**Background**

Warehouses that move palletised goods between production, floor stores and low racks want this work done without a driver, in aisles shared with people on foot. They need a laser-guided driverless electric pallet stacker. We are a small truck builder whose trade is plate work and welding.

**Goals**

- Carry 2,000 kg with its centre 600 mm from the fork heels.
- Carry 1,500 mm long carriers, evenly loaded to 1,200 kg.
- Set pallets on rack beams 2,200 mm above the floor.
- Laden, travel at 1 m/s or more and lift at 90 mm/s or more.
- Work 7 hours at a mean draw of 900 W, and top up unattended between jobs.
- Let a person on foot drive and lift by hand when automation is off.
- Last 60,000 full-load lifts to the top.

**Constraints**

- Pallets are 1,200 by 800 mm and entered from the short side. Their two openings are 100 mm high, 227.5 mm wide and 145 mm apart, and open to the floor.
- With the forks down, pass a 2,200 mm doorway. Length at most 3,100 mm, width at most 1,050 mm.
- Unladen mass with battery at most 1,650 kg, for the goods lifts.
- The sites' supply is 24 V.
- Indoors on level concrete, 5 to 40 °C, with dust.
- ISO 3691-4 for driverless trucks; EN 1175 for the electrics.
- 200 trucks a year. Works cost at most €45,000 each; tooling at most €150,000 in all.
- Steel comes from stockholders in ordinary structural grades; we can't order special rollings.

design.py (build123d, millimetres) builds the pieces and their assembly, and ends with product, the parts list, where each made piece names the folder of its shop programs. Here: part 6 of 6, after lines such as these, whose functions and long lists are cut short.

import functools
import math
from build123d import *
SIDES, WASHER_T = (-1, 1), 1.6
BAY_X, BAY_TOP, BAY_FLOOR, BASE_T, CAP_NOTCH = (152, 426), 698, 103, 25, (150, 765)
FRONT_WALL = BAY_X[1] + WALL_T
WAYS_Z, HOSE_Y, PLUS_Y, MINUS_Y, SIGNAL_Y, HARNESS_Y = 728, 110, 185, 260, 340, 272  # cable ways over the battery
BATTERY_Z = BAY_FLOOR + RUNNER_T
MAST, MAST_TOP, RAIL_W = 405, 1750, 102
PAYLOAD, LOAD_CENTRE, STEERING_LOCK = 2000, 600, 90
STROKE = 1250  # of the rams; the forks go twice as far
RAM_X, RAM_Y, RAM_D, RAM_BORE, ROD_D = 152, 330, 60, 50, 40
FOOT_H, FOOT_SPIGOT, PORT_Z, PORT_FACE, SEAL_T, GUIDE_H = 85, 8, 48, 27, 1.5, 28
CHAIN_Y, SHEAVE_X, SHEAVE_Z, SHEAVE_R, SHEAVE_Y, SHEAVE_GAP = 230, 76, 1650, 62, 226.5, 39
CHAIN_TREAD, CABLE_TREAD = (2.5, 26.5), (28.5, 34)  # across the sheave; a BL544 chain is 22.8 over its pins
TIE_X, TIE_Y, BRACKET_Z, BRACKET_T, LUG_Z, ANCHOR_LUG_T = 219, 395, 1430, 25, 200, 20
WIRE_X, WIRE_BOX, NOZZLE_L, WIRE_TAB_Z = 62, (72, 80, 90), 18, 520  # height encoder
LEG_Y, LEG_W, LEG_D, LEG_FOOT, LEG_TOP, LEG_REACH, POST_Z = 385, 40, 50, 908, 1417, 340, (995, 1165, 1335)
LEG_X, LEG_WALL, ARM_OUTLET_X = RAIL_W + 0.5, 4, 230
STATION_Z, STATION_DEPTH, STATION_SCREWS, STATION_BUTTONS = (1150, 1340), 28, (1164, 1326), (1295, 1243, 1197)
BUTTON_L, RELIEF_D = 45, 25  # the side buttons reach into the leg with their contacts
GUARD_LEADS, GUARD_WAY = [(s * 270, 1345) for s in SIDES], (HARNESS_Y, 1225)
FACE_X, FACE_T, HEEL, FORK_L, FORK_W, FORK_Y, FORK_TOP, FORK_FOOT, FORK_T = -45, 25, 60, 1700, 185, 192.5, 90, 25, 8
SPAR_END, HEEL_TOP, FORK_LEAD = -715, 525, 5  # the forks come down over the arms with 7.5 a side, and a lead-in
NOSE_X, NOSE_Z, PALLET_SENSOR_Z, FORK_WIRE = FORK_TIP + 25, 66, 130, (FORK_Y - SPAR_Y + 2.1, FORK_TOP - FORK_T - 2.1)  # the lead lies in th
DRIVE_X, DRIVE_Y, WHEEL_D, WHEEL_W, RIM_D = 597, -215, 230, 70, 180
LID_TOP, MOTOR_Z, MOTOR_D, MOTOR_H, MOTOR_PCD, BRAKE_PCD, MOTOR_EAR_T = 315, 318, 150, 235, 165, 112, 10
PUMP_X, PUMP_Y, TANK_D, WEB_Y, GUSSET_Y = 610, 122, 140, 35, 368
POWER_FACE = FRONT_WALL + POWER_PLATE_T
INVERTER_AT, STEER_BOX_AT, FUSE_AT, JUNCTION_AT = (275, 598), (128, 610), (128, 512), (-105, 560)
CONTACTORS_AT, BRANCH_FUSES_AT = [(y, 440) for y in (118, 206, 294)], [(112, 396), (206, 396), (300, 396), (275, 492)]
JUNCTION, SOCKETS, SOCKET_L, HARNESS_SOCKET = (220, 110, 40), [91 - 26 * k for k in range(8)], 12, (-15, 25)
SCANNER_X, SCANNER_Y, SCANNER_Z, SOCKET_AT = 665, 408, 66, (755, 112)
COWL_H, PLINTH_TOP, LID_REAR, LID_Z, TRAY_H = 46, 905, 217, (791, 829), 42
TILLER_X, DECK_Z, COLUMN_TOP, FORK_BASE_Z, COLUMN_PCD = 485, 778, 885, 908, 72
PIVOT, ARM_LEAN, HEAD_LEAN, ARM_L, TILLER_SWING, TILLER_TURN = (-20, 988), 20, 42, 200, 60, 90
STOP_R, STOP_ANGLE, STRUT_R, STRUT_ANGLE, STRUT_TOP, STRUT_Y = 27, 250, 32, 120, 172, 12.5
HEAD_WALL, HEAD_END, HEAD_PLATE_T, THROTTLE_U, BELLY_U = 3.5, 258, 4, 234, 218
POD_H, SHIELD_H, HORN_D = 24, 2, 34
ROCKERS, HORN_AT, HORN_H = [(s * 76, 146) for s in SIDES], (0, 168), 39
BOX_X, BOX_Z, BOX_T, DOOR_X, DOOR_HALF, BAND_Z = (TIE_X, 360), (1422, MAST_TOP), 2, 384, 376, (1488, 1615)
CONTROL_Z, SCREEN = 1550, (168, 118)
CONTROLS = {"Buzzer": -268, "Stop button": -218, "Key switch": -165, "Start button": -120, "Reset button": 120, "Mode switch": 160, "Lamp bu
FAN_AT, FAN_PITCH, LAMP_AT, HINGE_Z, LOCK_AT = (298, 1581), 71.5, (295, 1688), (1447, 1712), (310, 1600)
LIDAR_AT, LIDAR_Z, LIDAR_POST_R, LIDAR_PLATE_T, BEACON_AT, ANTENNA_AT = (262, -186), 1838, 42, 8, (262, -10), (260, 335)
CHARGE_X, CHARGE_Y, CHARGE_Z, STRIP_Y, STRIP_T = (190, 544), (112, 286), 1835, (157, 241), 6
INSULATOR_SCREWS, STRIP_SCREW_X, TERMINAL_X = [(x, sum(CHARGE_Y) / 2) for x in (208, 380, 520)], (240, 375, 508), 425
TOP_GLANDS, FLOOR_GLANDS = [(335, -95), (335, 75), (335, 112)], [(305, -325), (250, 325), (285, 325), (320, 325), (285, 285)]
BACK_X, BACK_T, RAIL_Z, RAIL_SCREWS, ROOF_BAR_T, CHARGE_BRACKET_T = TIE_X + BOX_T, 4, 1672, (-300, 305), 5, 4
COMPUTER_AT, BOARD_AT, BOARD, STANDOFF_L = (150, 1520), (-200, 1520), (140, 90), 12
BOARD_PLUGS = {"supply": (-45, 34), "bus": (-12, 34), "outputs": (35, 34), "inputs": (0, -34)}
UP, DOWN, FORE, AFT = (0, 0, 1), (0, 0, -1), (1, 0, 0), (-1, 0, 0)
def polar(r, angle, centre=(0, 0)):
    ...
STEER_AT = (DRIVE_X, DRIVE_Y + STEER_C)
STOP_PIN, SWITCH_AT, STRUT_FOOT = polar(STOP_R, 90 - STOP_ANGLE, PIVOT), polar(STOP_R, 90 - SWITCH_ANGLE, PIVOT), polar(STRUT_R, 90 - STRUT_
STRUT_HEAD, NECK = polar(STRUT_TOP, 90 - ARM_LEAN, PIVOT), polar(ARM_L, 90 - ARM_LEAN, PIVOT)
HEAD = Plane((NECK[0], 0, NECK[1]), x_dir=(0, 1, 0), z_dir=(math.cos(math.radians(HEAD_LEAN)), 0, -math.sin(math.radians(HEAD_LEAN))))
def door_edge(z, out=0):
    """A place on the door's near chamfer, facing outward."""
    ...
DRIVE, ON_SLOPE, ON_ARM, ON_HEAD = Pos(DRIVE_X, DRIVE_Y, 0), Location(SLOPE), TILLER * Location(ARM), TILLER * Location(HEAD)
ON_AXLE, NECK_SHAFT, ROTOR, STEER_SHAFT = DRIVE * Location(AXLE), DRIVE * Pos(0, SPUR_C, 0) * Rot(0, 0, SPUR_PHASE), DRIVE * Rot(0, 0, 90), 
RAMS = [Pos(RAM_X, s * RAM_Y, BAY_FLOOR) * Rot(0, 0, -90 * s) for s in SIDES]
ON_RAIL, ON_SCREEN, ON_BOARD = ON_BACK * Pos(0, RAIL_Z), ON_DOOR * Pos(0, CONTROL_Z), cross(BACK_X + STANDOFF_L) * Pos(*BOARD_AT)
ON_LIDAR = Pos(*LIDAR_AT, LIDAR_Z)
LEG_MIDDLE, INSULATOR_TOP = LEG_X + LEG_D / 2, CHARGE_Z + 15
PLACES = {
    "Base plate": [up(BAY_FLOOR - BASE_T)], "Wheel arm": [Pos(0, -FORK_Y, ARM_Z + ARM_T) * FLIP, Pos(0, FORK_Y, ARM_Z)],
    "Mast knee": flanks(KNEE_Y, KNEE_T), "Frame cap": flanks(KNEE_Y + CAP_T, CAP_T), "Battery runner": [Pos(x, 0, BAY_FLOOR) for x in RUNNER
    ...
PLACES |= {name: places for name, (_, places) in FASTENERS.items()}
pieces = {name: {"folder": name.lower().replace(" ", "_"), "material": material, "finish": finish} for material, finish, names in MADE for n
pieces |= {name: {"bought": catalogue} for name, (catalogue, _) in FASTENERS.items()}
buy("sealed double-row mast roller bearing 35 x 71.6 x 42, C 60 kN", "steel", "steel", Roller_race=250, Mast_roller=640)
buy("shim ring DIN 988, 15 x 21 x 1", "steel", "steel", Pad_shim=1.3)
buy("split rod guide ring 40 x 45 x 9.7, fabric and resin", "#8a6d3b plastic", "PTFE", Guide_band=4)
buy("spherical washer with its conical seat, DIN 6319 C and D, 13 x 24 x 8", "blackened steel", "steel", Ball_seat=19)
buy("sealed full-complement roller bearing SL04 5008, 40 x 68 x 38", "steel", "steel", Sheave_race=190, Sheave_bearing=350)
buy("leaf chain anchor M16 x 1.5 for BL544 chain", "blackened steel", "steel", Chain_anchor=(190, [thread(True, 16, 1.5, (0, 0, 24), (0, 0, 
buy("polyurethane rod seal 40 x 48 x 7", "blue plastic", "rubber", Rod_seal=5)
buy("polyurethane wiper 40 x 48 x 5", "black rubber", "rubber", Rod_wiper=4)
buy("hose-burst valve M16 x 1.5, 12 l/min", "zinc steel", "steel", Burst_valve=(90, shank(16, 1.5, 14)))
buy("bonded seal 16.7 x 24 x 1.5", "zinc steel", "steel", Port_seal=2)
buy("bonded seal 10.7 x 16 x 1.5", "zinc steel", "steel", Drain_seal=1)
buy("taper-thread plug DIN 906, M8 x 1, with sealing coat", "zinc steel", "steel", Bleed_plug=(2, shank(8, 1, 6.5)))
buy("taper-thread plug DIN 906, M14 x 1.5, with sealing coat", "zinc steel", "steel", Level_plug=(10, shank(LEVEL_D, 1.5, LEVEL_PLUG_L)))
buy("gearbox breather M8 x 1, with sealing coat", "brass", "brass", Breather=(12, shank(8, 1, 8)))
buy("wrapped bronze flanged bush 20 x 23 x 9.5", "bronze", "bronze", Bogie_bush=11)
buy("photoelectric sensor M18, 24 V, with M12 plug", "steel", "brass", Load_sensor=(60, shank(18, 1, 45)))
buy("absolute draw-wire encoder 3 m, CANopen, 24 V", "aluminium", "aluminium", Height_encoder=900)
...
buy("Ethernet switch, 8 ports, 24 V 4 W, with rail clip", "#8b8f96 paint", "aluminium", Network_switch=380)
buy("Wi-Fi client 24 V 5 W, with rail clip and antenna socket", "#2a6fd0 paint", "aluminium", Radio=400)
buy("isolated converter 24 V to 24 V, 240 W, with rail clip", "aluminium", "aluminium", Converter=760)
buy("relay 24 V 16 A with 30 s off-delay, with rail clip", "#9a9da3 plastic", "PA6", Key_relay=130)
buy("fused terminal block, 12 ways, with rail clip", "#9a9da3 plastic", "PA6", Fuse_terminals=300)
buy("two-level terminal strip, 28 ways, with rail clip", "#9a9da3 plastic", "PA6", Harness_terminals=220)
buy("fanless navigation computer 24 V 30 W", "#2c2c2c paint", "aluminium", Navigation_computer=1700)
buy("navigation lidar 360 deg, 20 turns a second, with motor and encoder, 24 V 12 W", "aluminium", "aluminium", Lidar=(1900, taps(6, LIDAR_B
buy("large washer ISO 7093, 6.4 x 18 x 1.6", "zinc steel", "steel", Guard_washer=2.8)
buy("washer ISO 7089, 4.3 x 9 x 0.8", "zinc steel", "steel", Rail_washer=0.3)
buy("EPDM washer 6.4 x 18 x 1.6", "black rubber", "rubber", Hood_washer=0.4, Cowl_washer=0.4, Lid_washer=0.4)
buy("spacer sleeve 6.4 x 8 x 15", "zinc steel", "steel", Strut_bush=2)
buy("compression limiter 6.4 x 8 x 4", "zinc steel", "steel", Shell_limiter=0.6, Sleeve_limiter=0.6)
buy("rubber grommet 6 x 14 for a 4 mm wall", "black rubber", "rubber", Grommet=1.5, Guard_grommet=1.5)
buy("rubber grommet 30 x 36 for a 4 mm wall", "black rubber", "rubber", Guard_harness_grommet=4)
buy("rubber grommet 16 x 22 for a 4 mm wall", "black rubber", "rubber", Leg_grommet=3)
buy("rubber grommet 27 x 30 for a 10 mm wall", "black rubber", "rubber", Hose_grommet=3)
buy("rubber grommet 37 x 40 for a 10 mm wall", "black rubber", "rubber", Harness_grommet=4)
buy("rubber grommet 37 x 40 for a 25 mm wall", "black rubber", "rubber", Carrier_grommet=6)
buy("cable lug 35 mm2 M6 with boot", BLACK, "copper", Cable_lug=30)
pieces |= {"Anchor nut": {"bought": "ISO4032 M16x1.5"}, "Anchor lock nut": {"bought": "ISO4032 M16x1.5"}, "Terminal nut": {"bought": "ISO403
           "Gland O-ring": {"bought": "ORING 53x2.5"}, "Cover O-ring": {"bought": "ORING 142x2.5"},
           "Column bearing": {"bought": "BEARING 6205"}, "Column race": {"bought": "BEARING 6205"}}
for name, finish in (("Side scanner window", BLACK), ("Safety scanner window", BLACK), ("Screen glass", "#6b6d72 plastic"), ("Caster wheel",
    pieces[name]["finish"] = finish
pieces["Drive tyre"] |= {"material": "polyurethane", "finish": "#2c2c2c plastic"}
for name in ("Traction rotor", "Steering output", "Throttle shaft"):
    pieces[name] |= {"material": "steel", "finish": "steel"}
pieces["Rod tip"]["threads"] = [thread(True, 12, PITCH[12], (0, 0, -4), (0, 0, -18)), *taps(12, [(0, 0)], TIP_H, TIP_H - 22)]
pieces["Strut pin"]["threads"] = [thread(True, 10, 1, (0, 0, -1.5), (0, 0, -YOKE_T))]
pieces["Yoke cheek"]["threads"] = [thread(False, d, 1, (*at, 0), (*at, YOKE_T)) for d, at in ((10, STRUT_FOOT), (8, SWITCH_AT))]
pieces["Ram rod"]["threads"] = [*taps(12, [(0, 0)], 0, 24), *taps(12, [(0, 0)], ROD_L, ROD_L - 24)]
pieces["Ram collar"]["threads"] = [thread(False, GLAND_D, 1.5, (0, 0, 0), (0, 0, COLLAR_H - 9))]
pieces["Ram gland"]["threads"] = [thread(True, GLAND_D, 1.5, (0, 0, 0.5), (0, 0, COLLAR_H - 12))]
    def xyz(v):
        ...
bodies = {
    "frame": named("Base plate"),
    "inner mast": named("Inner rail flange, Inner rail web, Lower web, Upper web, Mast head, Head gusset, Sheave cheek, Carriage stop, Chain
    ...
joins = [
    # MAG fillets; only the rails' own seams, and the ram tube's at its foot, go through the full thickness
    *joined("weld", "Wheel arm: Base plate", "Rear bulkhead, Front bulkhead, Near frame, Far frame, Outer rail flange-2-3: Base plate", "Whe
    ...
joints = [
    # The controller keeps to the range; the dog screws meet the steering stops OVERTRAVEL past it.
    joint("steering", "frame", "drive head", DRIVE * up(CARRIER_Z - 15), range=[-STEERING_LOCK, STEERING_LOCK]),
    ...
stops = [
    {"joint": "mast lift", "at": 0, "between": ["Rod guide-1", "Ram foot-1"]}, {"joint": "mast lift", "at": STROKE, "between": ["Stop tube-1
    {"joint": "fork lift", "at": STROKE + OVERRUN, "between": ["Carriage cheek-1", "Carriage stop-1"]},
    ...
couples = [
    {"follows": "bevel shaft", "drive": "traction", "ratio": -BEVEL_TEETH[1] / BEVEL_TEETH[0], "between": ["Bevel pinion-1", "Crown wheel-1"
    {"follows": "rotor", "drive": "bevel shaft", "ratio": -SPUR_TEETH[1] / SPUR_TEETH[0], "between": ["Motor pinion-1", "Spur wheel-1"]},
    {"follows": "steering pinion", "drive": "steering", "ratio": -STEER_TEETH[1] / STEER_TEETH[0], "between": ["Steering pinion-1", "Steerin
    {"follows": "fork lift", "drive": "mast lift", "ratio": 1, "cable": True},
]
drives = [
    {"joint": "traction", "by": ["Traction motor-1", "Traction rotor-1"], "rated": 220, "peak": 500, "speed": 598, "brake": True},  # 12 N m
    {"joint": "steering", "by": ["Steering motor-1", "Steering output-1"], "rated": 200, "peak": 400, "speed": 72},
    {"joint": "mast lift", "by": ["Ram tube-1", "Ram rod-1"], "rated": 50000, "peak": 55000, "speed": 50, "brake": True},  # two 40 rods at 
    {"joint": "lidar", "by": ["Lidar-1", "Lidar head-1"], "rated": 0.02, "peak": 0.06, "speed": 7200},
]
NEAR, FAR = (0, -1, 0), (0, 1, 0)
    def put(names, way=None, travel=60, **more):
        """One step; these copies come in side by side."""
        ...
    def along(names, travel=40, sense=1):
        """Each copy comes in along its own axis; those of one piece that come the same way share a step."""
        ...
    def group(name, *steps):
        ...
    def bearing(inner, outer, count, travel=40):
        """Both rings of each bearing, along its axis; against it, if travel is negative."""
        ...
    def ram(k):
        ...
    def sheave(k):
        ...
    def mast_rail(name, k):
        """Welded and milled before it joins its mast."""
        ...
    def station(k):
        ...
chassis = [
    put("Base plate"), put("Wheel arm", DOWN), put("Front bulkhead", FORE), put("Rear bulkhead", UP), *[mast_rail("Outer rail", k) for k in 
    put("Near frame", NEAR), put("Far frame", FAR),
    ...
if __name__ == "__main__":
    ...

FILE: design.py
    drive = [
        group("neck", put("Bevel pinion"), put("Pinion shim", UP, 110), bearing("Neck cone", "Neck cup", (1,), 110), put("Inner spacer", UP, 100), put("Outer spacer", UP, 100), bearing("Neck cone", "Neck cup", (2,), -80)),
        # A taper roller bearing comes apart: its cup is pressed into the cover on the bench, onto the measured shim, and its cone onto the shaft.
        group("cover", put("Case cover"), put("Cover shim", NEAR, 30), put("Cover cup", NEAR, 30), put("Cover O-ring", NEAR, 20)),
        group("drive", put("Gear case"), put("Shaft seal", FAR, 100), bearing("Wheel cone", "Wheel cup", (1,), -100), put("Wheel shaft", NEAR, 130), put("Crown shim", FAR, 80),
              put("Crown key-1", path=[[8, 0, 0], [0, 80, 0]]), put("Crown key-2", path=[[-8, 0, 0], [0, 80, 0]]),
              put("@neck", UP, 140), put("Bearing keeper", UP, 70), along("Keeper screw with thread lock", 70), put("Crown wheel", FAR, 80),
              along("Cover cone, Shaft washer, Shaft bolt with thread lock"), put("@cover", FAR), along("Cover screw, Drain seal, Oil plug"),
              put("Gear key-1", path=[xyz(NECK_SHAFT.x_axis.direction * 8), [0, 0, 60]]), put("Spur wheel", UP), put("Spur nut", UP),
              along("Case dowel"), put("Steering gear", UP), put("Slewing inner ring, Slewing outer ring", UP), along("Inner ring screw, Dog sleeve, Dog screw", 100), along("Breather, Level plug"),
              put("Wheel hub, Drive tyre", NEAR, 80), along("Wheel bolt")),
        put("@drive", DOWN, 400), along("Outer ring screw", 50),
        group("motor", put("Traction motor, Traction rotor"), put("Motor key", FAR, 20), put("Motor pinion", DOWN), along("Pinion washer, Pinion screw with thread lock"),
              put("Gear key-3", FAR, 20), put("Brake, Brake disc", UP), along("Brake screw", 70)),
        put("@motor", UP, 130), along("Motor screw with thread lock", 300),
        group("steering motor", put("Steering motor, Steering output"), put("Gear key-2", NEAR, 20), put("Steering pinion", DOWN), along("Steering washer, Steering end screw with thread lock", 30)),
        put("@steering motor", UP, 100), along("Steering motor screw", 330),
    ]
    mast = [
        ram(1), ram(2), along("Ram foot screw", 45), along("Port seal, Burst valve", 30),
        group("guard", put("Mast guard"), put("Guard strip", AFT, 20), along("Guard grommet, Guard harness grommet", 20)),
        put("@guard", path=[[0, 0, -52], [36, 0, 0], [0, 0, 110], [400, 0, 0]]), along("Guard washer, Guard screw, Height encoder, Encoder screw", 20),
        group("carriage", put("Carriage plate"), put("Carriage cheek", FORE), put("Anchor lug", FORE, 130), put("Wire tab", FORE),
              *[group(f"fork {k}", put(f"Fork-{k}"), put(f"Fork spar-{2 * k - 1}-{2 * k}", DOWN, HEEL_TOP), put(f"Fork nose-{k}", AFT)) + put(f"@fork {k}", AFT) for k in (1, 2)],
              along("Roller stub-5-8"), bearing("Roller race", "Mast roller", range(5, 9), 50), along("Pad shim-5-8, Side pad-5-8"), along("Load sensor", 80),
              along("Anchor nut-3-4, Chain anchor-3-4, Anchor lock nut-3-4", 70)),
        group("mast", put("Upper web"), put("Sheave cheek", AFT), put("Carriage stop", AFT), *[mast_rail("Inner rail", k) for k in (1, 2)], put("Mast head", UP), put("Head gusset", FORE, 80), put("Lower web", FORE), along("Roller stub-1-4"),
              bearing("Roller race", "Mast roller", range(1, 5), 50), along("Pad shim-1-4, Side pad-1-4"), sheave(1), sheave(2), put("@carriage", DOWN, 600)),
        along("Anchor nut-1-2, Chain anchor-1-2, Anchor lock nut-1-2", 330), along("Ball seat-1-2"), put("@mast", UP, 1750), along("Ball seat-3-4, Rod screw", 70),
    ]
    power = [
        group("power plate", put("Power plate"), along("Traction inverter, Steering controller, Main contactor, Contactor, Main fuse, Steering fuse, Pump fuse, Charge fuse, Control fuse, Device screw-1-24")),
        put("@power plate", FORE, 330), along("Power plate screw, Battery plug, Plug screw", 20), put("Pump pack", UP, 330), along("Pump screw", 330),
        put("Battery", NEAR, 830), along("Battery lock screw", 30), *[put(f"Battery panel-{k}", path=[[0, 0, 12], [0, 60 * s, 0]]) for k, s in enumerate(SIDES, 1)],
        group("spindle", put("Tiller spindle"), put("Turn pin", FORE, 40), bearing("Column race", "Column bearing", (2,), -130)),
        group("column", put("Tiller column"), along("Turn stop"), put("@spindle", UP, 140), bearing("Column race", "Column bearing", (1,), -50), along("Spindle nut, Drag plunger")),
        put("@column", UP), along("Column screw", 110), along("Sensor set screw with thread lock", 20), put("Cowl filler", AFT), along("Filler screw"),
    ]
    covers = [
        group("bumper", put("Bumper"), put("Bumper band", DOWN), put("Bumper floor", AFT, 100), put("Bumper lid", UP, 30), put("Scanner cradle", AFT, 30), put("Near scanner guard", NEAR), put("Far scanner guard", FAR),
              *[put(f"Side scanner-{k}, Side scanner window-{k}", (0, -s, 0), 80) for k, s in enumerate(SIDES, 1)], along("Side scanner screw, Service socket"),
              put("Safety scanner, Safety scanner window", path=[[0, -135, 0], [-480, 0, 0]]), along("Safety scanner screw")),
        put("@bumper", FORE, 600), along("Bumper screw"),
        group("recess", put("Recess panel"), put("Panel foot", AFT)), put("@recess", FORE, 100), along("Panel foot screw"),
        group("hood frame", put("Hood frame"), along("Cowl standoff", 60, -1), along("Hood nut", 20)), put("@hood frame", FORE, 200), along("Hood frame screw", 200),
        put("Near hood", UP, 600), put("Far hood", UP, 600), put("Brow", Vector(1, 0, 0.06).normalized(), 150), along("Hood washer, Hood screw"),
        put("Cowl", path=[[95, 0, 0], [0, 0, 60], [300, 0, 0]]), along("Cowl washer, Cowl screw"),
        put("Battery lid", turn={"at": [LID_REAR, 0, LID_Z[1]], "axis": list(NEAR), "angle": 35}, path=[[0, 0, 25], [0, -850, 0]]), put("Lid tray", UP), along("Lid washer, Lid screw"),
    ]
    tiller = [
        group("yoke", put("Yoke base"), put("Yoke cheek", UP)), put("@yoke", UP), along("Yoke screw", 100),
        group("arm", put("Tiller bar"), along("Tiller boss, Head plate, Pivot bush")), put("@arm", UP, 100), put("Pivot shim", UP), along("Pivot pin", 70),
        *[put(f"Pivot clip-{k}", -place.x_axis.direction, 25) for k, place in enumerate(PLACES["Pivot clip"], 1)], along("Swing stop, Brake switch, Switch nut"),
        put("Gas spring", FORE), along("Strut pin, Strut bush, Strut screw with thread lock"),
        group("throttle", put("Throttle, Throttle shaft"), along("Butterfly, Butterfly screw", 50)),
        group("head", put("Tiller head"), put("Belly switch, Belly plunger", HEAD.y_dir), along("Belly nut", 20, -1), put("@throttle", -HEAD.z_dir, 80), along("Throttle screw", 60)),
        group("head cover", put("Head cover"), along("Lift rocker, Horn button, Rocker nut, Horn nut")),
        put("@head", HEAD.z_dir, 80), put("@head cover", -HEAD.z_dir), along("Head screw, Grip screw", 70), put("Belly button", HEAD.y_dir, 90), along("Belly pin", 95),
        put("Near sleeve", NEAR), put("Far sleeve", FAR), along("Sleeve limiter, Sleeve screw"), put("Near foot shell", NEAR), put("Far foot shell", FAR), along("Shell limiter, Shell screw"),
    ]
    box = [
        station(1), station(2), along("Leg screw", 20), put("@station 1", NEAR), put("@station 2", FAR), along("Housing screw"), put("Box cheek-1", NEAR), put("Box cheek-2", FAR), along("Cheek screw"),
        group("lidar", put("Lidar plate"), put("Lidar post", DOWN), along("Post screw"), put("Lidar, Lidar head", UP), along("Lidar screw")),
        group("charger", put("Charge bracket"), put("Charge plate", UP), along("Bracket nut", 20), put("Insulator", UP), along("Insulator screw"), put("Contact strip", UP), along("Strip screw"),
              put("Terminal bush", DOWN), put("Cable lug", DOWN), along("Terminal screw, Terminal washer, Terminal nut")),
        group("controls", put("Back plate"), along("Board standoff", 20, -1), along("Door post, Door post screw, DIN rail, Rail washer, Rail screw, Safety controller, Network switch, Radio, Converter, Key relay, Fuse terminals, Harness terminals"),
              along("Navigation computer, Computer screw, Interface board, Board screw")),
        group("door", put("Door"), put("Upper fascia", FORE), put("Lower fascia", FORE), along("Stop collar, " + ", ".join(CONTROLS) + ", Door nut"), put("Touchscreen, Screen glass", FORE),
              put("Screen clamp", AFT), along("Clamp screw"), put("Hinge leaf", door_edge(0).z_axis.direction), along("Hinge leaf screw")),
        group("box", put("Box"), put("Roof bar", FORE), along("Side lamp, Beacon, Antenna, Cable gland, Box nut, Gland nut, Fan, Fan grille, Fan screw", 150), put("@lidar", UP), put("@charger", UP), along("Roof screw", 150),
              put("Hinge foot", NEAR), along("Hinge foot screw"), put("@controls", FORE, 170)),
        put("@box", FORE, 100), along("Box screw"), put("@door", path=[[0, 0, 22], [80, 0, 0]]), along("Door screw"),
    ]
    order = sum(chassis + drive + mast + power + tiller + covers + box, [])

    # ------------------------------------------------------------ cables, hoses and chains

    def lead(d, finish, *corners):
        """Through corners (x, y, z), on the frame unless a body follows, and then perhaps a radius; else each is rounded to 3.6 d where its legs allow."""
        points, on = [Vector(*c[:3]) for c in corners], [c[3] if len(c) > 3 else "frame" for c in corners]
        legs = [b - a for a, b in zip(points, points[1:])]
        ways = [leg.normalized() for leg in legs]
        wanted = [0, *[(c[4] if len(c) > 4 else 3.6 * d) * math.tan(math.radians(a.get_angle(b)) / 2) for c, a, b in zip(corners[1:], ways, ways[1:])], 0]
        room = [min(1, leg.length / (wanted[k] + wanted[k + 1] + 1e-6)) for k, leg in enumerate(legs)]
        through = [(on[0], points[0], ways[0])]
        for k in range(1, len(legs)):
            reach = wanted[k] * min(room[k - 1], room[k])
            through += [(on[k], points[k] - ways[k - 1] * reach, ways[k - 1]), (on[k], points[k] + ways[k] * reach, ways[k])]
        through.append((on[-1], points[-1], ways[-1]))
        kept = [t for t, after in zip(through, through[1:]) if (after[1] - t[1]).length > 1] + through[-1:]
        return {"d": d, "finish": finish, "through": [[body, xyz(p), xyz(way)] for body, p, way in kept]}

    def on(place, *point, body="frame"):
        return (*(place * Pos(*point)).position, body)

    def over_sheave(y):
        """From the fixed side to the carriage's side."""
        return [(SHEAVE_X + s * SHEAVE_R, y, SHEAVE_Z + SHEAVE_R, "inner mast", SHEAVE_R) for s in (1, -1)]

    def to_board(plug, shift=0):
        u, v = BOARD_PLUGS[plug]
        return [on(ON_BOARD, u + shift, v, 60), on(ON_BOARD, u + shift, v, 11.5)]

    def under_rail(x, y):
        """The way up into a device on the rail."""
        return [(x, y, RAIL_Z - 74), (x, y, RAIL_Z - 50)]

    def rail_link(d, x, y0, y1, finish="grey rubber"):
        return lead(d, finish, *under_rail(x, y0)[::-1], *under_rail(x, y1))

    def to_socket(k, s=1):
        """Into the junction box, from above or (s = -1) from below."""
        return [(FRONT_WALL + JUNCTION[2] / 2, JUNCTION_AT[0] + SOCKETS[k], JUNCTION_AT[1] + s * (JUNCTION[1] / 2 + SOCKET_L + run)) for run in (50, 0)]

    def to_junction(x, y, k):
        """Up through the carrier, from the wheel bay."""
        return [(x, y, 205 + 8 * k), (x, y, 400), *to_socket(k, -1)]

    def past_web(x, z, k):
        """From the power plate through the web's window, to a socket in the junction box's floor."""
        return [(x, 64, z), (505, 10, z), (492, JUNCTION_AT[0] + SOCKETS[k] + 20, 420), *to_socket(k, -1)]

    def down_mast(k, z, front):
        """From under the box through the guard, down inside the far ram and over the battery to the front bulkhead."""
        x, y, high = 150 + k + z - WAYS_Z, HARNESS_Y - 10 + k, GUARD_WAY[1] + WAYS_Z - z
        return [(front, y, high), (x, y, high), (x, y, z), (240, y, z), (390, SIGNAL_Y - 10 + k, z), (490, SIGNAL_Y - 10 + k, z)]

    def gland(k, dx=0, low=1335, high=1450):
        return [(FLOOR_GLANDS[k][0] + dx, FLOOR_GLANDS[k][1], z) for z in (low, high)]

    def from_control(name, tail=22):
        return [(x, CONTROLS[name], CONTROL_Z, "door") for x in (DOOR_X - tail, 340)]

    def over_hinge(k):
        """Along the door to its hinges, and through a hanging loop into the box; the loop lets the door swing."""
        y, z, low = 6 * k - 394, 1520 - 6 * k, BOX_Z[0] + 8
        return [(350, y + 60, z, "door"), (350, y, z, "door"), (350, y, low), (318, y, low), (318, y, z), (318, y + 60, z)]

    def fork_lead(s, k, shift):
        """From the carriage over a sheave to the interface board; its last tie is on the chain's anchor, which stays under the sheave."""
        y = SHEAVE_Y + 18 - sum(CABLE_TREAD) / 2
        return [(SHEAVE_X - SHEAVE_R, s * (CHAIN_Y - 60), 170, "carriage"), (SHEAVE_X - SHEAVE_R, s * (CHAIN_Y - 45), LUG_TOP + 10, "carriage"), (SHEAVE_X - SHEAVE_R, s * y, LUG_TOP + 50, "carriage"), *over_sheave(s * y)[::-1],
                (SHEAVE_X + SHEAVE_R, s * y, 1570), (SHEAVE_X + SHEAVE_R, s * (y - 24), 1470), (SHEAVE_X + SHEAVE_R, s * (y - 24), 1390), *[(x, *GUARD_LEADS[s > 0]) for x in (170, 235)],
                *gland(k, -3.5, 1345, 1446), (297, -200 + shift, 1446), *to_board("inputs", shift)]

    RED, DULL, DATA, HOSE = "red rubber", "black rubber", "grey rubber", "black rubber"
    MOTOR_STUD_Z, LANE, HOSE_END, LUG_TOP = MOTOR_Z + 225, 511, RAM_Y - PORT_FACE - SEAL_T - 38, LUG_Z + ANCHOR_LUG_T
    DOOR_CHAIN = list(CONTROLS)[2:]
    # Supply rails
    #   24 V main: battery, 315 Ah -> 320 A plug -> 300 A slow fuse -> 400 A main contactor; 70 mm2. Driving while lifting takes 300 A; 460 A flow for seconds
    #   24 V traction: main contactor -> traction inverter (250 A); 50 mm2
    #   24 V pump: main contactor -> 175 A fuse -> 200 A pump contactor -> pump motor (160 A) -> the inverter's chopper, which sets the lifting speed; 35 mm2
    #   24 V steering: main contactor -> 50 A fuse -> steering controller; 10 mm2
    #   24 V charging: overhead strips -> 200 A charge contactor -> 125 A fuse -> 300 A fuse -> battery, 100 A; 35 mm2
    #   24 V controls: 300 A fuse -> 16 A fuse -> junction box -> harness -> harness terminals -> key relay -> isolated converter, 10 A -> fused terminals -> computer, safety controller, switch,
    #     radio, screen, lidar, interface board, and back down the harness to scanners and sensors. With the brake and two contactor coils they take 145 W of its 240.
    #     The key switch works the relay: with the key out, all is dead once the computer has shut down
    # Loads
    #   traction motor: inverter, three 35 mm2 cores; its encoder: the inverter's encoder input; lowering valve: the inverter's current driver
    #   steering motor and its encoder: steering controller, hybrid cable
    #   brake, contactor coils and the inverter's safe torque off: outputs of the safety controller, by harness terminals, harness and junction box
    #   three scanners, height encoder, tiller angle sensor, brake switch and tiller head: junction box, harness, harness terminals; from there the safety pairs go to the safety controller,
    #     and CANopen, which also commands the inverter and the steering controller, to the computer
    #   mode switch and reset button: safety controller, the switch on two channels of opposite sense; only when both say manual, and the tiller is down, is the front field muted
    #   lift rockers (hold to run), horn button and belly switch: inputs of the throttle; the horn is the buzzer
    #   three stop buttons and the scanners: safety controller, two channels each; it opens the main contactor, takes the torque off, and cuts the brake's coil itself
    #   the height encoder reads the carriage: forks that hang on a rack while the valve is open stop the lowering before the chains go slack by more than a link
    #   fork and pallet sensors, door controls: inputs of the interface board; beacon, lamps, fans, buzzer: its outputs; the near fan blows in, the far one out
    cables = [
        *[lead(14, "blackened steel", (SHEAVE_X + SHEAVE_R, s * CHAIN_Y, BRACKET_Z + BRACKET_T + 50), *over_sheave(s * CHAIN_Y), (SHEAVE_X - SHEAVE_R, s * CHAIN_Y, LUG_TOP + 50, "carriage")) for s in SIDES],
        lead(14, HOSE, (PUMP_X - 24, PUMP_Y + 64, 410), (PUMP_X - 24, 245, 410), (PUMP_X - 24, 235, 700), (530, HOSE_Y, WAYS_Z), (150, HOSE_Y, WAYS_Z), (RAM_X, HOSE_Y, BAY_FLOOR + PORT_Z), (RAM_X, HOSE_END, BAY_FLOOR + PORT_Z)),
        lead(14, HOSE, (PUMP_X + 24, PUMP_Y + 64, 410), (PUMP_X + 24, 245, 410), (PUMP_X + 24, 235, 690), (520, 100, 706), (515, -HOSE_Y, WAYS_Z), (150, -HOSE_Y, WAYS_Z), (RAM_X, -HOSE_Y, BAY_FLOOR + PORT_Z),
             (RAM_X, -HOSE_END, BAY_FLOOR + PORT_Z)),
        lead(1, "stainless steel", (WIRE_X, 0, BAY_FLOOR + WIRE_BOX[2] + NOZZLE_L), (WIRE_X, 0, WIRE_TAB_Z, "carriage")),  # 309 are out with the forks down, 2809 at the top
        lead(3, "zinc steel", (772, -425, 50), (772, -425, 18), (785, -428, 2), (810, -432, 2)),
        # battery, fuses, contactors and controllers; the battery's leads lie on its cells, under all that crosses the bay, and leave with it
        *[lead(15, colour, *[(x, s * y, BATTERY_Z + 555) for x, y in ((386, 357.5), (265, 300), (265, 140))], (265, s * 26, 748), (356, s * 26, 748)) for s, colour in ((-1, RED), (1, DULL))],
        lead(15, RED, (395, 52, 760), (395, 95, 760), (370, 128, 752), (370, PLUS_Y, WAYS_Z), (500, PLUS_Y, WAYS_Z), (500, 194, 560), (478, 158, 518)),
        lead(15, DULL, (380, 52, 745), (380, 95, 750), (368, 200, 748), (368, MINUS_Y, WAYS_Z), (LANE + 4, MINUS_Y, WAYS_Z), (LANE + 14, 331, 680), (LANE + 2, 331, 600), (LANE + 2, 331, 554)),
        lead(15, RED, (480, 98, 512), (LANE + 11, 100, 500), (LANE + 7, 104, 452)),
        lead(13, RED, (LANE + 5, 132, 458), (LANE + 5, 132, 495), (LANE + 1, 219, 500), (LANE + 1, 219, 542)),
        lead(11, RED, (LANE + 4, 132, 446), (LANE + 4, 132, 410), (LANE + 4, 191, 396), (480, 191, 396)),
        lead(11, RED, (480, 221, 396), (537, 199, 367), (LANE + 4, 192, 446)),
        lead(11, RED, (LANE + 7, 220, 452), (560, 220, 452), (560, 200, 690), (PUMP_X - 22, PUMP_Y + 40, 690), (PUMP_X - 22, PUMP_Y + 5, 660)),
        lead(11, DULL, (PUMP_X + 22, PUMP_Y + 5, 660), (PUMP_X + 22, 215, 660), (610, 219, 583), (LANE + 3, 219, 583)),
        lead(11, RED, (LANE + 4, 104, 446), (LANE + 4, 104, 384), (LANE + 4, 285, 396), (480, 285, 396)),
        lead(11, RED, (480, 315, 396), (528, 293, 372), (LANE + 4, 280, 446)),
        lead(6, RED, (LANE + 7, 132, 452), (540, 132, 452), (540, 127, 396), (480, 127, 396)),
        lead(6, RED, (480, 97, 396), (498, 97, 396), (526, 76, 400), (526, 76, 520), (492, 88, 540), (492, 88, 576)),
        lead(4, RED, (480, 98, 508), (497, 98, 508), (497, 260, 492), (480, 260, 492)),
        lead(4, RED, (480, 290, 492), (502, 290, 492), *past_web(502, 522, 6)),
        lead(4, DULL, (497, 168, 582), (520, 168, 582), *past_web(520, 510, 7)),
        lead(6, DULL, (492, 168, 576), (492, 168, 545), (530, 200, 525), (530, 331, 515), (LANE, 331, 542)),
        # motors, brake, encoder, valve and coils
        *[lead(11, "orange rubber", (DRIVE_X + u, DRIVE_Y + 92, MOTOR_STUD_Z, "drive head"), (DRIVE_X + u, DRIVE_Y + 92, 625, "drive head"), (DRIVE_X + 20, DRIVE_Y - 25, 690 + u / 2), (LANE + 5, DRIVE_Y - 25, 690 + u / 2),
               (LANE + 5, -60, 655 + u / 2), (LANE, INVERTER_AT[0] + u * 7 / 6, 655 + u / 2), (LANE, INVERTER_AT[0] + u * 7 / 6, 554)) for u in (-24, 0, 24)],
        lead(6, DATA, (DRIVE_X, DRIVE_Y + 30, MOTOR_Z + MOTOR_H + 48, "drive head"), (DRIVE_X, DRIVE_Y + 30, 640, "drive head"), (DRIVE_X, DRIVE_Y - 10, 722), (490, DRIVE_Y - 10, 722), *to_socket(6)),
        lead(6, DATA, (DRIVE_X + 12, DRIVE_Y + 80, MOTOR_Z + 215, "drive head"), (DRIVE_X + 12, DRIVE_Y + 80, 640, "drive head"), (DRIVE_X, DRIVE_Y - 10, 729), (498, DRIVE_Y - 10, 729), (498, 20, 697),
             (498, 261, 697), (490, 261, 665)),
        lead(9, "orange rubber", (STEER_AT[0] - 58, STEER_AT[1], 589), (500, STEER_AT[1], 589), (500, 20, 535), (494, 128, 535), (494, 128, 576)),
        lead(5, DATA, (PUMP_X + 80, PUMP_Y, 428), (PUMP_X + 80, PUMP_Y, 520), (660, 290, 630), (POWER_FACE + 58, 290, 630)),
        *[lead(4, DATA, (POWER_FACE + 62, y, 422), (528, y, 422), *past_web(528, 482 + 5 * k, 3 + k)) for k, (y, _) in enumerate(CONTACTORS_AT)],
        lead(5, DATA, (482, 240, 665), (482, 240, 704), (486, 20, 704), (480, -110, 704), *to_socket(4)),
        lead(5, DATA, (470, 128, 652), (470, 128, 682), (482, 20, 690), *to_socket(0)),
        lead(5, DATA, (470, 215, 665), (470, 215, 695), (470, 150, 695), (470, 150, 652)),
        # charging, and the harness between the junction box and the control box
        *[lead(11, colour, (TERMINAL_X + 58, y, CHARGE_Z - 7), (535, y, CHARGE_Z - 12), (525, y - 20, 1745), (425, g + 10, 1760), (400, g, 1818), (335, g, 1818), (335, g, 1645), (max(x + 28, 298), 335, 1645), (x, 335, 1560), (x, 325, 1480),
               (x, 325, 1340), *down_mast(k, z, x), *end)
          for y, g, x, k, z, colour, end in ((STRIP_Y[0], TOP_GLANDS[1][1], FLOOR_GLANDS[1][0], 4, 721, DULL, [(533, 352, 640), (540, 352, 556), (LANE + 3, 337, 548)]),
                                             (STRIP_Y[1], TOP_GLANDS[2][1], FLOOR_GLANDS[3][0], 4, 735, RED, [(556, 334, 650), (556, 350, 452), (LANE + 4, 314, 452)]))],
        lead(13, DULL, *[(x, JUNCTION_AT[0] + HARNESS_SOCKET[0], JUNCTION_AT[1] + HARNESS_SOCKET[1]) for x in (496, 539)], (530, -100, 680), (528, 100, 690), (535, SIGNAL_Y + 7, WAYS_Z),
             *down_mast(17, WAYS_Z, FLOOR_GLANDS[2][0])[-2::-1], *gland(2, 0, 1330, 1470), (250, 275, 1545), (250, 275, RAIL_Z - 50)),
        # scanners and sensors of the chassis
        lead(7, DATA, (890, -51, 190), (890, -100, 190), (800, -100, 205), (745, 5, 205), *to_junction(478, 0, 0)),
        lead(5, DATA, (SCANNER_X, -378, 130), (SCANNER_X, -358, 130), (SCANNER_X, -366, 213), (446, -374, 213), (446, -60, 213), *to_junction(472, -16, 1)),
        lead(5, DATA, (SCANNER_X, 378, 130), (SCANNER_X, 355, 130), (715, 300, 221), (715, 22, 221), *to_junction(486, -10, 2)),
        *[lead(4, DATA, (SOCKET_AT[0], s * 398, SOCKET_AT[1]), (SOCKET_AT[0], s * 380, SOCKET_AT[1]), (720, s * 388, 125), (SCANNER_X + 30, s * 388, 125)) for s in SIDES],
        lead(5, DATA, (WIRE_X + WIRE_BOX[0] / 2, -20, 130), (176, -20, 130), (176, -90, 260), (172, -120, 640), (172, -120, WAYS_Z - 4), (462, -120, WAYS_Z - 4), *to_socket(5)),
        lead(4, DATA, (TILLER_X, -30, DECK_Z - 8), (TILLER_X, -55, DECK_Z - 8), (470, -85, 730), *to_socket(3)),
        # tiller
        lead(6, DATA, on(ON_HEAD, -13, THROTTLE_U - 16, 7, body="tiller"), on(ON_HEAD, -13, 35, 7, body="tiller"), on(ON_ARM, -13, 55, 20, body="tiller"),
             (TILLER_X + 8, -13, PIVOT[1], "tiller yoke"), (TILLER_X, -11, 950, "tiller yoke"), (TILLER_X, 0, 930, "tiller yoke"), (TILLER_X, 0, 725), *to_socket(1)),
        *[lead(2, DATA, *[on(ON_HEAD, *p, body="tiller") for p in ((u, v, 16 - POD_H), (u, v, 4), (0.4 * u, v + 14, 4), (u / 6, 195, -6), (u / 6, THROTTLE_U - 16, -6))]) for u, v in ROCKERS],
        lead(2, DATA, *[on(ON_HEAD, *p, body="tiller") for p in ((*HORN_AT, 18 - HORN_H), (*HORN_AT, -8), (0, THROTTLE_U - 16, -8))]),
        lead(2, DATA, on(ON_HEAD, 5, 249.5, 0, body="tiller"), on(ON_HEAD, 5, THROTTLE_U + 13, 0, body="tiller")),
        lead(3, DATA, *[(TILLER_X + x, y, z, "tiller yoke") for x, y, z in ((SWITCH_AT[0], -36, SWITCH_AT[1] - 4), (SWITCH_AT[0], -36, 966), (30, -34, 950), (30, -8, 940), (0, 4.3, 942), (0, 4.3, 915))],
             (TILLER_X, 4.3, 720), *to_socket(2)),
        # fork tips and pallet sensor
        *[lead(4, DATA, (NOSE_X + 45, s * FORK_Y, NOSE_Z, "carriage"), (NOSE_X + 90, s * FORK_Y, NOSE_Z, "carriage"), (NOSE_X + 250, s * (FORK_Y - 80), NOSE_Z, "carriage"),
               (-660, s * (FORK_Y - 80), NOSE_Z, "carriage"), (-540, s * FORK_WIRE[0], FORK_WIRE[1], "carriage"),
               (-2, s * FORK_WIRE[0], FORK_WIRE[1], "carriage"), (-2, s * FORK_WIRE[0], 130, "carriage"), *fork_lead(s, k, shift)) for s, k, shift in ((-1, 0, -20), (1, 4, -14))],
        lead(4, DATA, (0, 0, PALLET_SENSOR_Z, "carriage"), (18, 0, PALLET_SENSOR_Z, "carriage"), (18, 150, LUG_Z, "carriage"), (SHEAVE_X - SHEAVE_R, CHAIN_Y - 45, LUG_TOP + 10, "carriage")),  # joins the far fork's lead in a moulded Y
        # side buttons
        *[lead(3, DATA, (LEG_MIDDLE, s * 394, low + 11), (LEG_MIDDLE, s * 394, high - 11)) for s in SIDES for high, low in zip(STATION_BUTTONS, STATION_BUTTONS[1:])],
        *[lead(5, DULL, (LEG_MIDDLE, s * (MAST + STATION_DEPTH - BUTTON_L), STATION_BUTTONS[0]), (LEG_MIDDLE, s * 372.5, STATION_BUTTONS[0]), (LEG_MIDDLE, s * 372.5, 1350),
               (LEG_MIDDLE + 2, s * LEG_Y, LEG_TOP - LEG_D / 2), (ARM_OUTLET_X, s * LEG_Y, LEG_TOP - LEG_D / 2),
               (ARM_OUTLET_X, s * 340, LEG_TOP - LEG_D / 2), (245, s * 312, 1335), *gland(k, 3.5, 1335, 1590), *under_rail(295, -255 + 4 * k)) for s, k in ((-1, 0), (1, 4))],
        # supply, safety circuits and data in the box
        lead(5, DATA, *[(281, y, RAIL_Z - z) for y, z in ((228, 36), (228, 86), (72, 86), (72, 50))]), rail_link(5, 234, 227, 196),
        lead(8, DATA, *[(259, y, RAIL_Z - z) for y, z in ((252, 50), (252, 86), (-235, 86), (-235, 50))]),
        lead(5, DATA, (242, 238, RAIL_Z - 50), (242, 238, COMPUTER_AT[1] + 55)),
        rail_link(5, 262, 62, 28), rail_link(5, 240, 25, 105), *[rail_link(4, x, y0, y1) for x, y0, y1 in ((234, 120, -70), (246, 130, -125), (252, 140, -180), (266, -60, -112), (276, -138, -170), (284, -10, -195))],
        lead(5, DATA, (245, 190, RAIL_Z - 50), (245, 190, COMPUTER_AT[1] + 55)),
        lead(5, DATA, (272, 70, COMPUTER_AT[1] + 55), (272, 70, RAIL_Z - 74), *under_rail(272, -120)),
        lead(4, DATA, *under_rail(257, 150)[::-1], (300, 100, 1598), *to_board("supply")),
        lead(4, DATA, (287, 70, 1500), (312, 70, 1500), (312, -150, 1540), *to_board("bus")),
        lead(5, DATA, (DOOR_X - 30, -20, 1513, "door"), (336, -20, 1513, "door"), (340, -110, 1513, "door"), *over_hinge(1), (322, 100, 1513), (322, 100, CONTROL_Z), (287, 100, CONTROL_Z)),
        lead(7, DULL, on(ON_LIDAR, *polar(92, 20), 16), on(ON_LIDAR, *polar(125, 20), 16), (375, -105, 1850), (*TOP_GLANDS[0], 1815), (*TOP_GLANDS[0], 1700), (345, -125, RAIL_Z), (310, -125, RAIL_Z)),
        lead(3, DULL, (*ANTENNA_AT, MAST_TOP - 10), (*ANTENNA_AT, 1700), (352, 260, 1700), (352, -70, 1690), (320, -70, 1690)),
        # door controls, lamps and fans
        lead(5, DATA, *from_control("Stop button", 20.5), *over_hinge(0), (312, -220, 1525), (310, -220, 1585), *under_rail(292, -220)),
        lead(5, DATA, *from_control("Mode switch"), (336, 110, 1485, "door"), *over_hinge(5), (310, -250, 1485), *under_rail(310, -250)),
        *[lead(3, DATA, *from_control(a), *from_control(b)[::-1]) for a, b in zip(DOOR_CHAIN, DOOR_CHAIN[1:])],
        lead(5, DATA, *from_control("Key switch"), *over_hinge(2), *to_board("inputs")),
        lead(4, DATA, *from_control("Key switch"), *over_hinge(4), (312, -100, 1575), (300, 72, 1590), *under_rail(250, 72)),
        lead(3, DATA, *from_control("Buzzer"), *over_hinge(3), *to_board("outputs", 12)),
        lead(3, DATA, (BEACON_AT[0] + 11, BEACON_AT[1], 1735), (345, BEACON_AT[1], 1735), (340, -30, 1590), *to_board("outputs", -12)),
        *[lead(3, DATA, (LAMP_AT[0], s * (MAST - 22), LAMP_AT[1]), (LAMP_AT[0], s * 355, LAMP_AT[1]), (318, s * 345, 1615), (318, -165 + 10 * s, 1612), *to_board("outputs", -4 + s)) for s in SIDES],
        *[lead(3, DATA, (FAN_AT[0] + 38, s * (MAST - 27), FAN_AT[1] + 5), (FAN_AT[0] + 38, s * 355, FAN_AT[1] + 5), (324, -165 + 10 * s, FAN_AT[1] + 5), *to_board("outputs", 4 + s)) for s in SIDES],
    ]

    product = {
        "name": "Autonomous forklift AGV, laser-guided pallet stacker, 2 t", "yearly": 200,
        "pieces": pieces, "bodies": bodies, "joins": joins, "joints": joints, "stops": stops, "couples": couples, "drives": drives, "cables": cables, "order": order,
        "followers": [{"joint": "belly switch", "between": ["Belly plunger-1", "Belly button-1"], "toward": 1}],
        "rolls": {"along": [1, 0, 0], "driven_by": "traction",
                  "wheels": [["traction", "Drive tyre-1"], ["caster wheel", "Caster wheel-1"], *[[f"load wheel {k}", f"Load wheel-{k}"] for k in range(1, 5)]]},
        "springs": [{"copy": "Gas spring-1", "from": ["tiller yoke", [TILLER_X + STRUT_FOOT[0], STRUT_Y, STRUT_FOOT[1]]], "to": ["tiller", [TILLER_X + STRUT_HEAD[0], STRUT_Y, STRUT_HEAD[1]]]}],
        "tools": [{"on": f"Fork-{k}", "at": [FACE_X - HEEL - LOAD_CENTRE, s * FORK_Y, FORK_TOP], "payload_kg": PAYLOAD / 2} for k, s in enumerate(SIDES, 1)],  # the forks share 2 t
        "show": [{"move": {"traction": -400, "lidar": 720}, "seconds": 1.2}, {"move": {"mast lift": STROKE, "lidar": 1800}, "seconds": 1.8}, {"move": {"mast lift": 100, "lidar": 2520}, "seconds": 1.2},
                 {"move": {"traction": 0, "lidar": 3240}, "seconds": 1.2}, {"move": {"steering": 60, "tiller swivel": 50, "tiller pivot": 35, "lidar": 3600}, "seconds": 0.8},
                 {"move": {"steering": -45, "tiller swivel": 0, "tiller pivot": 0, "mast lift": 0, "lidar": 3960}, "seconds": 0.8}],
        "spec": {"grams": 1470000, "volts": 24, "watts": 900, "run_hours": 7,
                 "flows": [{"of": "oil", "bar": 220, "in": xyz(on(RAMS[0], PORT_FACE + 36, 0, PORT_Z)[:3]), "out": xyz(on(RAMS[0], 0, 0, FOOT_H)[:3]), "bore": 6}],
                 "loads": [*[{"on": f"Fork-{k}", "newtons": PAYLOAD / 2 * 9.81, "way": list(DOWN), "at": [FACE_X - HEEL - LOAD_CENTRE, s * FORK_Y, FORK_TOP]} for k, s in enumerate(SIDES, 1)],
                           {"in": "Ram tube-1", "bar": 220}, {"joint": "tiller pivot", "newtons": 400}, {"joint": "tiller swivel", "newtons": 250}]},
    }
